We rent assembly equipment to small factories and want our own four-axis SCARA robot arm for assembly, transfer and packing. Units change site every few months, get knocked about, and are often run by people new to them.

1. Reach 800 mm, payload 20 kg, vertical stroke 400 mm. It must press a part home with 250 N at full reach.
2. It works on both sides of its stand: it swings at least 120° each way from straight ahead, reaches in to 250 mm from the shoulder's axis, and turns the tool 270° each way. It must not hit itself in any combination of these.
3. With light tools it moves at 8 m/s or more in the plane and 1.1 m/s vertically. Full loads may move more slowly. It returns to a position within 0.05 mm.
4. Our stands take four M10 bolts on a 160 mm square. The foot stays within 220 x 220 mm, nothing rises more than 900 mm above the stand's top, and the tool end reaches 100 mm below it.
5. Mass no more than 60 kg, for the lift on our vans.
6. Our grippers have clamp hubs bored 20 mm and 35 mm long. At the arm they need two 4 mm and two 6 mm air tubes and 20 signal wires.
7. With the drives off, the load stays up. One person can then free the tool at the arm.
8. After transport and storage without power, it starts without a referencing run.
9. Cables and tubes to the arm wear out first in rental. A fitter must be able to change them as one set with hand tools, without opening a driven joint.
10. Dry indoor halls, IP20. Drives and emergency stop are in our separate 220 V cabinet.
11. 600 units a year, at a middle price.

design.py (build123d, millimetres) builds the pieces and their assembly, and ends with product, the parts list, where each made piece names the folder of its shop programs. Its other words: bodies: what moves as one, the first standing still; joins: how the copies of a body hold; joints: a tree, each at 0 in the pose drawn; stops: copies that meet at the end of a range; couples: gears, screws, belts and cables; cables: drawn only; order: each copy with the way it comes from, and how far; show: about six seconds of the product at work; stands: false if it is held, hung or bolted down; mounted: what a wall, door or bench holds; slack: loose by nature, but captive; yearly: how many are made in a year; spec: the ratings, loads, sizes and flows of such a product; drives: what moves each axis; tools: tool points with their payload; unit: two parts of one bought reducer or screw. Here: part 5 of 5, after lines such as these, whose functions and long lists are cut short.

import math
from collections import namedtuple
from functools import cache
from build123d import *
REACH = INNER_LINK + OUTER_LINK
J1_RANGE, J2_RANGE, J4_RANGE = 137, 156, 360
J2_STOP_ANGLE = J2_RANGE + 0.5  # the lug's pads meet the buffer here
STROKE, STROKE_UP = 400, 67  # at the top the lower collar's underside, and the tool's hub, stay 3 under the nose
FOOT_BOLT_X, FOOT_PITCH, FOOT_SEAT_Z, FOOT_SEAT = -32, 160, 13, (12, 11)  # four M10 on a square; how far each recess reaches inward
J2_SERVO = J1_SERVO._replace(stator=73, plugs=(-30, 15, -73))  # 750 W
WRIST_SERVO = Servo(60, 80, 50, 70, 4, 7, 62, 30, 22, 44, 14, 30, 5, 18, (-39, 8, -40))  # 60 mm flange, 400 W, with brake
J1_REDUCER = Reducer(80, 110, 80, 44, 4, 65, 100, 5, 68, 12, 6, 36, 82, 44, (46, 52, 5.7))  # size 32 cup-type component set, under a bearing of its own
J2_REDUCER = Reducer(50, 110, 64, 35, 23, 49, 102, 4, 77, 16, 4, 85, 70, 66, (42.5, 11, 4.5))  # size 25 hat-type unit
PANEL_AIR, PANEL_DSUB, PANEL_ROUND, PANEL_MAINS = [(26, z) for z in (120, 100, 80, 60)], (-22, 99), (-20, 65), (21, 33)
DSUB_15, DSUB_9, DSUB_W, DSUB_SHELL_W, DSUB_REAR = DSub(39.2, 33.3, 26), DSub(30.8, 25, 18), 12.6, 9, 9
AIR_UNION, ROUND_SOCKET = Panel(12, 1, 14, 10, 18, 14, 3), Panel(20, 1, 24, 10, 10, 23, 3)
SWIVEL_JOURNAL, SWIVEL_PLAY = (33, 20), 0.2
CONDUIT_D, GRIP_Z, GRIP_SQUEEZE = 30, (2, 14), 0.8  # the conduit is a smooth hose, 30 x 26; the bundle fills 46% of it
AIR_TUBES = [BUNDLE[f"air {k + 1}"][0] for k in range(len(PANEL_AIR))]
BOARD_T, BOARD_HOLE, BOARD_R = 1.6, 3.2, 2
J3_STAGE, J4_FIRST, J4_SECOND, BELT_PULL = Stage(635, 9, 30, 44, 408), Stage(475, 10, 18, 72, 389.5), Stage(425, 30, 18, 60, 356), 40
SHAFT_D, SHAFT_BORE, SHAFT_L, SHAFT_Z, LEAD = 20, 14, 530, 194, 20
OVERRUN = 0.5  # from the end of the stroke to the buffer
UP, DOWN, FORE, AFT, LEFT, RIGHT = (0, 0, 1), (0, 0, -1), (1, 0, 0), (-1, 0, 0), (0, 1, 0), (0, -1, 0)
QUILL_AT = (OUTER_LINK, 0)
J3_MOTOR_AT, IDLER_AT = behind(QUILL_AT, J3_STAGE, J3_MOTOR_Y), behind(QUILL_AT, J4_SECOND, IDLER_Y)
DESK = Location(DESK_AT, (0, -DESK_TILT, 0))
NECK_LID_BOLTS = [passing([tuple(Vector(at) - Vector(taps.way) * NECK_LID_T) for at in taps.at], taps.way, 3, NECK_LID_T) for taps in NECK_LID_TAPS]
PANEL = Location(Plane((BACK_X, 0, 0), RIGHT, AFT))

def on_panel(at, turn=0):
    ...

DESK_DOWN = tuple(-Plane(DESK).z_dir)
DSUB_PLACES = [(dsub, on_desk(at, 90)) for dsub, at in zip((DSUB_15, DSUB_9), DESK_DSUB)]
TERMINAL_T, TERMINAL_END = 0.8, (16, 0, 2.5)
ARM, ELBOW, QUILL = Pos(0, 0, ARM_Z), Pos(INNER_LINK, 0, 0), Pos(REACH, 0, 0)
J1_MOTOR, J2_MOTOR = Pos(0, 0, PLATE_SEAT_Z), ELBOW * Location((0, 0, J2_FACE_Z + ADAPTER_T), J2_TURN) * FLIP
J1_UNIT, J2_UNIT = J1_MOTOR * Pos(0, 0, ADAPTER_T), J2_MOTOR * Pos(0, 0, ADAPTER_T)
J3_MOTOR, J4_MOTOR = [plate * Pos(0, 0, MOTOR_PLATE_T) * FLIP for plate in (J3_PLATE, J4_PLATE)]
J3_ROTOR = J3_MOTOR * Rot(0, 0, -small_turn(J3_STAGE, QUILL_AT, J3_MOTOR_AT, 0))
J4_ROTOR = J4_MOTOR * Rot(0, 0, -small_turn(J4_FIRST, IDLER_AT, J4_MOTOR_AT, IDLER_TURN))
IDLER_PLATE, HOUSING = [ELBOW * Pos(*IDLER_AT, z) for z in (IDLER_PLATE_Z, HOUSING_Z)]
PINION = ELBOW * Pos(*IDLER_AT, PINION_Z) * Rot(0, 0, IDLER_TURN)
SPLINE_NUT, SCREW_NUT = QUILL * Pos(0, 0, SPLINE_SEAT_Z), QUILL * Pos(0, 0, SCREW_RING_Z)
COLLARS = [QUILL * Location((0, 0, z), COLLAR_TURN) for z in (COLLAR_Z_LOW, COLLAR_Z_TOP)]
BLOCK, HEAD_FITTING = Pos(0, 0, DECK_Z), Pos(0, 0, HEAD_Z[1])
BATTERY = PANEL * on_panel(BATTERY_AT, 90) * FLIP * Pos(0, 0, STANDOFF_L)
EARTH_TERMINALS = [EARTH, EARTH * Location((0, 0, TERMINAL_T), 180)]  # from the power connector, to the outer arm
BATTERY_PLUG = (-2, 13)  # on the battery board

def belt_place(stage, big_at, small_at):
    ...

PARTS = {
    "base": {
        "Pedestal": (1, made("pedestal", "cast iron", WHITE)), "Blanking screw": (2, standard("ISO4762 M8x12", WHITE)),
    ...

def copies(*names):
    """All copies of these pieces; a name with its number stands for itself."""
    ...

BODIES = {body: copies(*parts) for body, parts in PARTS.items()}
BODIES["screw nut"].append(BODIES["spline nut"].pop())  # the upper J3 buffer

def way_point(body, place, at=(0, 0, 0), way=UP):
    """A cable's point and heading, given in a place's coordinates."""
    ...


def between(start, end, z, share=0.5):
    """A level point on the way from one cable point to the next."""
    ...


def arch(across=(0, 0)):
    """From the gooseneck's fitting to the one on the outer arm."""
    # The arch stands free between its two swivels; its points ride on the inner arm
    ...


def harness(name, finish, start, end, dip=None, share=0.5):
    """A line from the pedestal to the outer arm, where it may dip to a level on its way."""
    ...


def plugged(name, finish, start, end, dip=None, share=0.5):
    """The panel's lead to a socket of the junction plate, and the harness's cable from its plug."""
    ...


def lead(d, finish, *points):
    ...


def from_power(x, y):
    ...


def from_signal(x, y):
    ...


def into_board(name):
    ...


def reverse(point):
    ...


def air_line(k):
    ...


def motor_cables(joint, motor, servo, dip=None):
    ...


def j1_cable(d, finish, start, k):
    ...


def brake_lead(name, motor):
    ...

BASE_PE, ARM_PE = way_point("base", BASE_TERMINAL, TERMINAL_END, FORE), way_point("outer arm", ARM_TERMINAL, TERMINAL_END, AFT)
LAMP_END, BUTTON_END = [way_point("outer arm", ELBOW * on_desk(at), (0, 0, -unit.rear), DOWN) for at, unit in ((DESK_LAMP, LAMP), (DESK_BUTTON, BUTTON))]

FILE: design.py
CABLES = [
    lead(CONDUIT_D, "#1e1e1e plastic", way_point("base swivel", HEAD_FITTING, (0, 0, SWIVEL_JOURNAL[1] + 1)), *arch()[1:-1],
         way_point("arm swivel", ELBOW * DESK, (0, 0, SWIVEL_JOURNAL[1] + 1), DOWN)),
    j1_cable(6, "orange rubber", from_power(6, 4), 0), j1_cable(4.5, "black rubber", from_signal(-6, 4), 1),
    lead(2.5, "red rubber", way_point("base", BATTERY, (*BATTERY_PLUG, BOARD_T)), *[way_point("base", Location(), (-106, -12, z), DOWN) for z in (92, 56)], reverse(from_signal(0, 7))),
    lead(2.5, "green-yellow rubber", from_power(-3, 8), way_point("base", Location(), (-103, 11, 33), (-0.15, -1, -0.3)), reverse(BASE_PE)),
    lead(2.5, "green-yellow rubber", from_power(0, 3), way_point("base", Location(), (-98, -20, 52), (0, -1, 0.8)), way_point("base", EARTH_TERMINALS[0], TERMINAL_END, AFT)),
    *motor_cables(2, J2_MOTOR, J2_SERVO),
    *motor_cables(3, J3_MOTOR, WRIST_SERVO, 507),
    *motor_cables(4, J4_MOTOR, WRIST_SERVO, 501),
    *[air_line(k) for k in range(len(AIR_TUBES))],
    *plugged("user 15", "grey rubber", way_point("base", PANEL * on_panel(PANEL_DSUB), (0, 0, -DSUB_REAR), DOWN), way_point("outer arm", ELBOW * DSUB_PLACES[0][1], (0, 0, -DSUB_REAR)), 510),
    *plugged("user 9", "grey rubber", way_point("base", PANEL * on_panel(PANEL_ROUND), (0, 0, -ROUND_SOCKET.rear), DOWN),
             way_point("outer arm", ELBOW * DSUB_PLACES[1][1], (0, 0, -DSUB_REAR)), 510),
    *plugged("brakes", "grey rubber", from_power(-6, 4), into_board("supply")),
    harness("earth", "green-yellow rubber", way_point("base", EARTH_TERMINALS[1], TERMINAL_END, FORE), ARM_PE, 513),
    brake_lead("J3 brake", J3_MOTOR), brake_lead("J4 brake", J4_MOTOR),
    lead(2, "black rubber", LAMP_END, between(LAMP_END, into_board("lamp"), 505, 0.2), into_board("lamp")),
    lead(2, "black rubber", BUTTON_END, into_board("button")),
]


# ================================================================ order of assembly
def put(way, travel, *names):
    return {"put": copies(*names), "from": list(way), "travel": travel}


def by_path(name, *moves):
    return {"put": copies(name), "path": [list(move) for move in moves]}


def group(name, first, *steps):
    return {"group": name, "steps": [{"put": copies(*first)}, *steps]}


def with_washers(way, travel, name, which=slice(None)):
    """A sheet's safety washers, then its screws."""
    return [put(way, travel, *copies(f"{name} {kind}")[which]) for kind in ("washer", "screw")]


def drive_group(joint, plate, motor):
    """Plate, seal, motor and wave generator."""
    out, key_way = Plane(motor).z_dir, Plane(motor).x_dir
    back = -out
    return group(f"{joint} drive", [plate], put(back, 20, f"{joint} seal"), put(back, 45, f"{joint} motor stator", f"{joint} motor rotor", f"{joint} encoder"),
                 put(back, 110, f"{joint} motor screw"), by_path(f"{joint} key", key_way * 4, out * 30), put(out, 30, f"{joint} wave generator"),
                 put(out, 10, f"{joint} end washer"), put(out, 25, f"{joint} end screw"))


def wrist_steps(joint, rotor, k):
    key_way, screw_way = Plane(rotor).x_dir, Plane(rotor).y_dir
    return [group(f"{joint} slide", [f"{joint} motor plate"], put(AFT, 25, f"Tension screw-{k + 1}"), put(FORE, 14, f"Tension nut-{k + 1}")),
            put(UP, 100, f"@{joint} slide"),
            put(UP, 60, *copies("Motor plate washer")[3 * k:3 * k + 3]), put(UP, 60, *copies("Motor plate screw")[3 * k:3 * k + 3]),
            group(f"{joint} motor", [f"{joint} motor stator", f"{joint} motor rotor", f"{joint} brake", f"{joint} encoder"], put(key_way, 40, f"{joint} key"),
                  put(DOWN, 30, f"{joint} motor pulley"), put(screw_way, 40, f"{joint} set screw")),
            put(UP, 140, f"@{joint} motor"), put(UP, 130, *copies("Wrist motor screw")[4 * k:4 * k + 4])]


DESK_UP = tuple(Plane(DESK).z_dir)
# The harness goes in with the bracket; its free end is led through the cover's window and the gooseneck, and plugged in last. Cables have no steps
ORDER = [
    {"put": copies("Pedestal")},
    drive_group("J1", "J1 plate", J1_MOTOR), put(UP, 140, "@J1 drive"), put(UP, 40, "J1 plate screw"), put(UP, 40, "J1 input O-ring"),
    put(UP, 40, "J1 circular spline"), put(UP, 40, "J1 housing"), put(UP, 70, "J1 reducer screw"),
    group("J1 output", ["J1 output ring", "J1 bearing ring"], put(DOWN, 20, "J1 flexspline"), put(DOWN, 50, "J1 clamp ring"), put(DOWN, 60, "J1 flexspline screw")),
    put(UP, 50, "@J1 output"), put(UP, 50, "J1 bearing screw"), put(UP, 10, "J1 output O-ring"),
    put(UP, 80, "Stop block"), put(UP, 90, "Stop block screw", "Blanking screw"),
    group("arm", ["Inner arm"], put(DOWN, 10, "J1 buffer"), put(DOWN, 30, "J1 buffer screw"), put(UP, 10, "J2 buffer"), put(UP, 30, "J2 buffer screw"),
          put(AFT, 10, "End cap-1"), put(AFT, 30, *copies("End cap screw")[:4]), put(FORE, 10, "End cap-2"), put(FORE, 30, *copies("End cap screw")[4:])),
    put(UP, 70, "@arm"), put(UP, 30, "Shoulder screw", "Oil plug"), put(UP, 20, "J2 output O-ring"),
    drive_group("J2", "J2 adapter", J2_MOTOR),
    group("frame", ["Outer frame"], put(UP, 110, "J2 circular spline", "J2 bearing ring", "J2 flexspline", "J2 output ring"), put(UP, 60, "J2 input O-ring"),
          put(UP, 90, "@J2 drive"), put(UP, 150, "J2 reducer screw"), put(UP, 50, "Dowel")),
    put(UP, 30, "@frame"), put(DOWN, 80, "Elbow screw"),
    put(UP, 120, "Spline nut bearing", "Spline nut"), put(UP, 80, "Spline bearing screw"), put(DOWN, 15, "J3 buffer-1"), put(UP, 70, "J4 pulley"), put(UP, 70, "J4 pulley screw"),
    group("bearing block", ["Idler plate"], put(DOWN, 70, "Idler housing"), put(DOWN, 40, "Idler housing screw"), put(AFT, 25, *copies("Tension screw")[2:]),
          put(FORE, 14, *copies("Tension nut")[2:])),
    group("idler", ["Pinion shaft"], put(Plane(PINION).x_dir, 15, "Idler key"), put(UP, 115, "Pinion"), by_path("J4 second belt", Plane(belt_place(J4_SECOND, QUILL_AT, IDLER_AT)).x_dir * -40, (0, 0, 115)),
          put(UP, 85, "Idler wheel"), put(UP, 85, "J4 first belt"), put(UP, 75, "Idler bearing outer ring-1", "Idler bearing inner ring-1"), put(UP, 65, "Bearing spacer"),
          put(UP, 90, "@bearing block"), put(UP, 20, "Idler bearing outer ring-2", "Idler bearing inner ring-2"), put(UP, 10, "Circlip")),
    put(UP, 150, "@idler"), put(UP, 40, "Idler plate washer"), put(UP, 60, "Idler plate screw"),
    put(UP, 60, "Nut bracket"), put(UP, 70, "Nut bracket screw"), put(UP, 280, "Shaft", "Screw nut", "Screw nut bearing"), put(UP, 60, "Screw bearing screw"),
    put(UP, 355, "J3 buffer-2"), put(UP, 340, "J3 pulley"), put(UP, 50, "J3 pulley screw"), put(UP, 340, "J3 belt"),
    *wrist_steps("J4", J4_ROTOR, 1), *wrist_steps("J3", J3_ROTOR, 0),
    put(DOWN, 160, "Nose"), put(DOWN, 50, "Nose screw"), put(DOWN, 55, "Stop collar-1"), put(UP, 15, "Stop collar-2"),
    put(UP, 10, "Snap ring"), put(-Plane(COLLARS[0]).y_dir, 30, "Collar screw"),  # the loose upper collar is slid down for the ring, and up over it
    put(UP, 90, "J2 power plug", "J2 encoder plug", "Wrist power plug", "Wrist encoder plug"),
    group("leg", ["Bracket leg"], put(LEFT, 15, "Arm earth stud"), put(RIGHT, 15, "Arm earth terminal"), put(RIGHT, 15, "Arm earth washer"), put(RIGHT, 15, "Arm earth nut")),
    group("bracket", ["Conduit bracket"], put(DESK_DOWN, 150, "Clinch nut"), put(RIGHT, 15, "Standoff"), by_path("Leg clinch nut", (0, -3, 0), (0, 0, -130)),
          put(DESK_UP, 15, "Arm conduit fitting", "Arm conduit swivel"), put(DESK_DOWN, 150, "Fitting lock nut"), put(DESK_UP, 60, "Lamp", "Brake release button"), put(DESK_DOWN, 150, "Lamp nut", "Button nut"),
          put(DESK_UP, 50, "Arm air union 4", "Arm air union 6"), put(DESK_DOWN, 150, "Arm union nut"), put(DESK_UP, 50, "Arm 15-pin socket", "Arm 9-pin socket"),
          put(DESK_UP, 50, "Arm jack post"), put(DESK_DOWN, 150, "Arm jack nut"),
          by_path("Brake board", (0, 3, 0), (0, 0, -130)), by_path("Brake board screw", (0, 14, 0), (0, 0, -130)),
          put(DESK_UP, 40, "Arm cable grip"), put(LEFT, 30, "@leg"), *with_washers(LEFT, 20, "Bracket leg")),
    put(UP, 140, "@bracket"), *with_washers(UP, 180, "Conduit bracket"),
    group("cover", ["Cover"], put(DOWN, 20, "Cover insert")), put(UP, 340, "@cover"), put(DESK_UP, 50, "Cover sleeve"), put(DESK_UP, 50, "Cover top screw"), put(DOWN, 70, "Cover front screw"),
    *[by_path(f"J1 {kind} plug", (0, 0, -30), (-120, 0, 0)) for kind in ("power", "encoder")],
    group("junction", ["Junction plate"], put(AFT, 20, "Harness socket"), put(FORE, 20, "Harness socket nut")), put(AFT, 130, "@junction"), *with_washers(AFT, 130, "Junction plate"),
    group("neck", ["Gooseneck"], put(UP, 15, "Base conduit fitting", "Base conduit swivel"), put(UP, 40, "Base cable grip")),
    put(AFT, 220, "@neck"), put(AFT, 50, "Gooseneck screw"), put(AFT, 30, "Gooseneck lid"),
    *[step for k, holes in enumerate(NECK_LID_BOLTS) for step in with_washers(-Vector(holes.way), 20, "Gooseneck lid", slice(2 * k, 2 * k + 2))],
    put(AFT, 130, "Harness plug"), *[put(AFT, 40, name) for name in copies("Pedestal earth terminal", "Pedestal earth washer", "Pedestal earth screw")],
    group("panel", ["Rear panel"], put(AFT, 15, "Base earth stud", "Panel standoff"), put(FORE, 15, "Panel clinch nut"),
          put(FORE, 15, "Base earth terminal"), put(FORE, 15, "Base earth washer"), put(FORE, 15, "Base earth nut"),
          put(AFT, 30, "Power connector", "Encoder connector", "Base 15-pin socket", "Base 9-pin socket", "Base air union 4", "Base air union 6"),
          put(AFT, 30, "Connector screw", "Base jack post"), put(FORE, 30, "Socket nut", "Base union nut", "Base jack nut"),
          put(FORE, 30, "Battery board"), put(FORE, 30, "Battery board screw")),
    put(AFT, 60, "@panel"), *with_washers(AFT, 50, "Rear panel"),
    put(UP, 10, "Shoulder lid"), *with_washers(UP, 20, "Shoulder lid"), put(DOWN, 15, "Elbow lid"), *with_washers(DOWN, 20, "Elbow lid"),
]


def hinge(name, on, moves, place, turns=None, axis=UP):
    return {"name": name, "type": "hinge", "on": on, "moves": moves, "at": list(place.position), "axis": list(axis), **({"range": [-turns, turns]} if turns else {})}


def pressed(name, into):
    return [[copy, into, "press"] for copy in copies(name)]


product = {
    "name": "Four-axis SCARA robot, 800 mm reach, 20 kg",
    "yearly": 600,
    "pieces": {name: entry for parts in PARTS.values() for name, (_, entry) in parts.items()},
    "bodies": BODIES,
    "joins": [*pressed("J1 seal", "J1 plate-1"), *pressed("J2 seal", "J2 adapter-1"), *pressed("Dowel", "Outer frame-1"), *pressed("Cover insert", "Cover-1"),
              *pressed("Pinion", "Pinion shaft-1"), *pressed("Idler bearing inner ring", "Pinion shaft-1"), *pressed("Idler wheel", "Pinion shaft-1"),
              *pressed("Clinch nut", "Conduit bracket-1"), *pressed("Standoff", "Conduit bracket-1"), *pressed("Leg clinch nut", "Conduit bracket-1"),
              *pressed("Arm earth stud", "Bracket leg-1"), *pressed("Base earth stud", "Rear panel-1"),
              *pressed("Panel clinch nut", "Rear panel-1"), *pressed("Panel standoff", "Rear panel-1"),
              *pressed("Base cable grip", "Base conduit fitting-1"), *pressed("Arm cable grip", "Arm conduit fitting-1"), ["Circlip-1", "Pinion shaft-1", "snap"],
              *pressed("J3 buffer-1", "Spline nut-1"), *pressed("J3 buffer-2", "Screw nut-1"), ["Snap ring-1", "Shaft-1", "snap"],
              *[[copy, "Shaft-1", "clamp"] for copy in copies("Stop collar")]],
    "joints": [
        hinge("J1", "base", "inner arm", J1_UNIT, J1_RANGE), hinge("J2", "inner arm", "outer arm", J2_UNIT, J2_RANGE), hinge("J4", "outer arm", "spline nut", SPLINE_NUT, J4_RANGE),
        {"name": "J3", "type": "slide", "on": "spline nut", "moves": "shaft", "at": list(SPLINE_NUT.position), "axis": list(UP), "range": [STROKE_UP - STROKE, STROKE_UP]},
        hinge("J1 rotor", "base", "J1 rotor", J1_MOTOR), hinge("J2 rotor", "outer arm", "J2 rotor", J2_MOTOR), hinge("screw nut", "outer arm", "screw nut", SCREW_NUT),
        hinge("J3 rotor", "outer arm", "J3 rotor", J3_MOTOR), hinge("idler", "outer arm", "idler", HOUSING), hinge("J4 rotor", "outer arm", "J4 rotor", J4_MOTOR),
        # The swivels turn freely with the conduit's ends.
        {**hinge("base swivel", "base", "base swivel", HEAD_FITTING), "slack": True}, {**hinge("arm swivel", "outer arm", "arm swivel", ELBOW * DESK, axis=DESK_UP), "slack": True}],
    # J1 and J2 end by the controller; their buffers meet the block and the lug's pads a little further on, with both arms still clear of the gooseneck.
    "stops": [*[{"joint": "J2", "at": side * J2_STOP_ANGLE, "between": ["Outer frame-1", "J2 buffer-1"]} for side in (1, -1)],
              {"joint": "J3", "at": STROKE_UP + OVERRUN, "between": ["Stop collar-1", "J3 buffer-1"]},
              {"joint": "J3", "at": STROKE_UP - STROKE - OVERRUN, "between": ["Stop collar-2", "J3 buffer-2"]}],
    "couples": [
        {"follows": "J1 rotor", "drive": "J1", "ratio": -J1_REDUCER.ratio, "between": ["J1 wave generator-1", "J1 flexspline-1"], "unit": True},
        {"follows": "J2 rotor", "drive": "J2", "ratio": -J2_REDUCER.ratio - 1, "between": ["J2 wave generator-1", "J2 circular spline-1"], "unit": True},
        # The screw nut also turns with J4, degree for degree, or the shaft would climb; a couple has only one driver
        {"follows": "screw nut", "drive": "J3", "ratio": -360 / LEAD, "between": ["Screw nut-1", "Shaft-1"], "unit": True},
        {"follows": "J3 rotor", "drive": "screw nut", "between": ["J3 motor pulley-1", "J3 pulley-1"], "belt": "J3 belt-1"},
        {"follows": "idler", "drive": "J4", "between": ["Pinion-1", "J4 pulley-1"], "belt": "J4 second belt-1"},
        {"follows": "J4 rotor", "drive": "idler", "between": ["J4 motor pulley-1", "Idler wheel-1"], "belt": "J4 first belt-1"}],
    # J1 and J2 together give 9,400 mm/s; their reducers then run at 5,410 and 5,590 rpm.
    # The controller scales the motion by the payload. With 20 kg and the elbow square it holds J1 to 300 degrees a second (110 N m on J2),
    # and with the shaft right down the tool to 4 m/s2 sideways (36 N m on the spline nut).
    "drives": [
        {"joint": "J1", "by": ["J1 motor stator-1", "J1 motor rotor-1"], "rated": 150, "peak": 395, "speed": 406},
        {"joint": "J2", "by": ["J2 motor stator-1", "J2 motor rotor-1"], "rated": 50, "peak": 127, "speed": 658},
        {"joint": "J3", "by": ["J3 motor stator-1", "J3 motor rotor-1"], "rated": 480, "peak": 1400, "speed": 1300, "brake": True, "with": "J4"},
        {"joint": "J4", "by": ["J4 motor stator-1", "J4 motor rotor-1"], "rated": 16, "peak": 49, "speed": 1400, "brake": True}],
    "tools": [{"on": "Shaft-1", "at": [REACH, 0, SHAFT_Z], "payload_kg": 20}],
    "cables": CABLES,
    "order": ORDER,
    "show": [{"move": {"J1": -50, "J2": -75, "J3": STROKE_UP, "J4": -90}, "seconds": 1}, {"move": {"J3": -170}, "seconds": 0.7}, {"move": {"J3": STROKE_UP}, "seconds": 0.7},
             {"move": {"J1": 45, "J2": 95, "J4": 280}, "seconds": 1.5}, {"move": {"J3": -170}, "seconds": 0.7}, {"move": {"J3": STROKE_UP}, "seconds": 0.7},
             {"move": {"J1": 0, "J2": 0, "J3": 0, "J4": 0}, "seconds": 1}],
    "stands": False,
    "mounted": ["Pedestal-1"],
    "spec": {"grams": 53500, "volts": 220, "ip": 20, "mates": [["Pedestal-1", f"holes {FOOT_PITCH}"]],
             "loads": [{"on": "Shaft-1", "newtons": 250, "way": list(UP), "at": [REACH, 0, SHAFT_Z]}]},  # it presses a part home
}
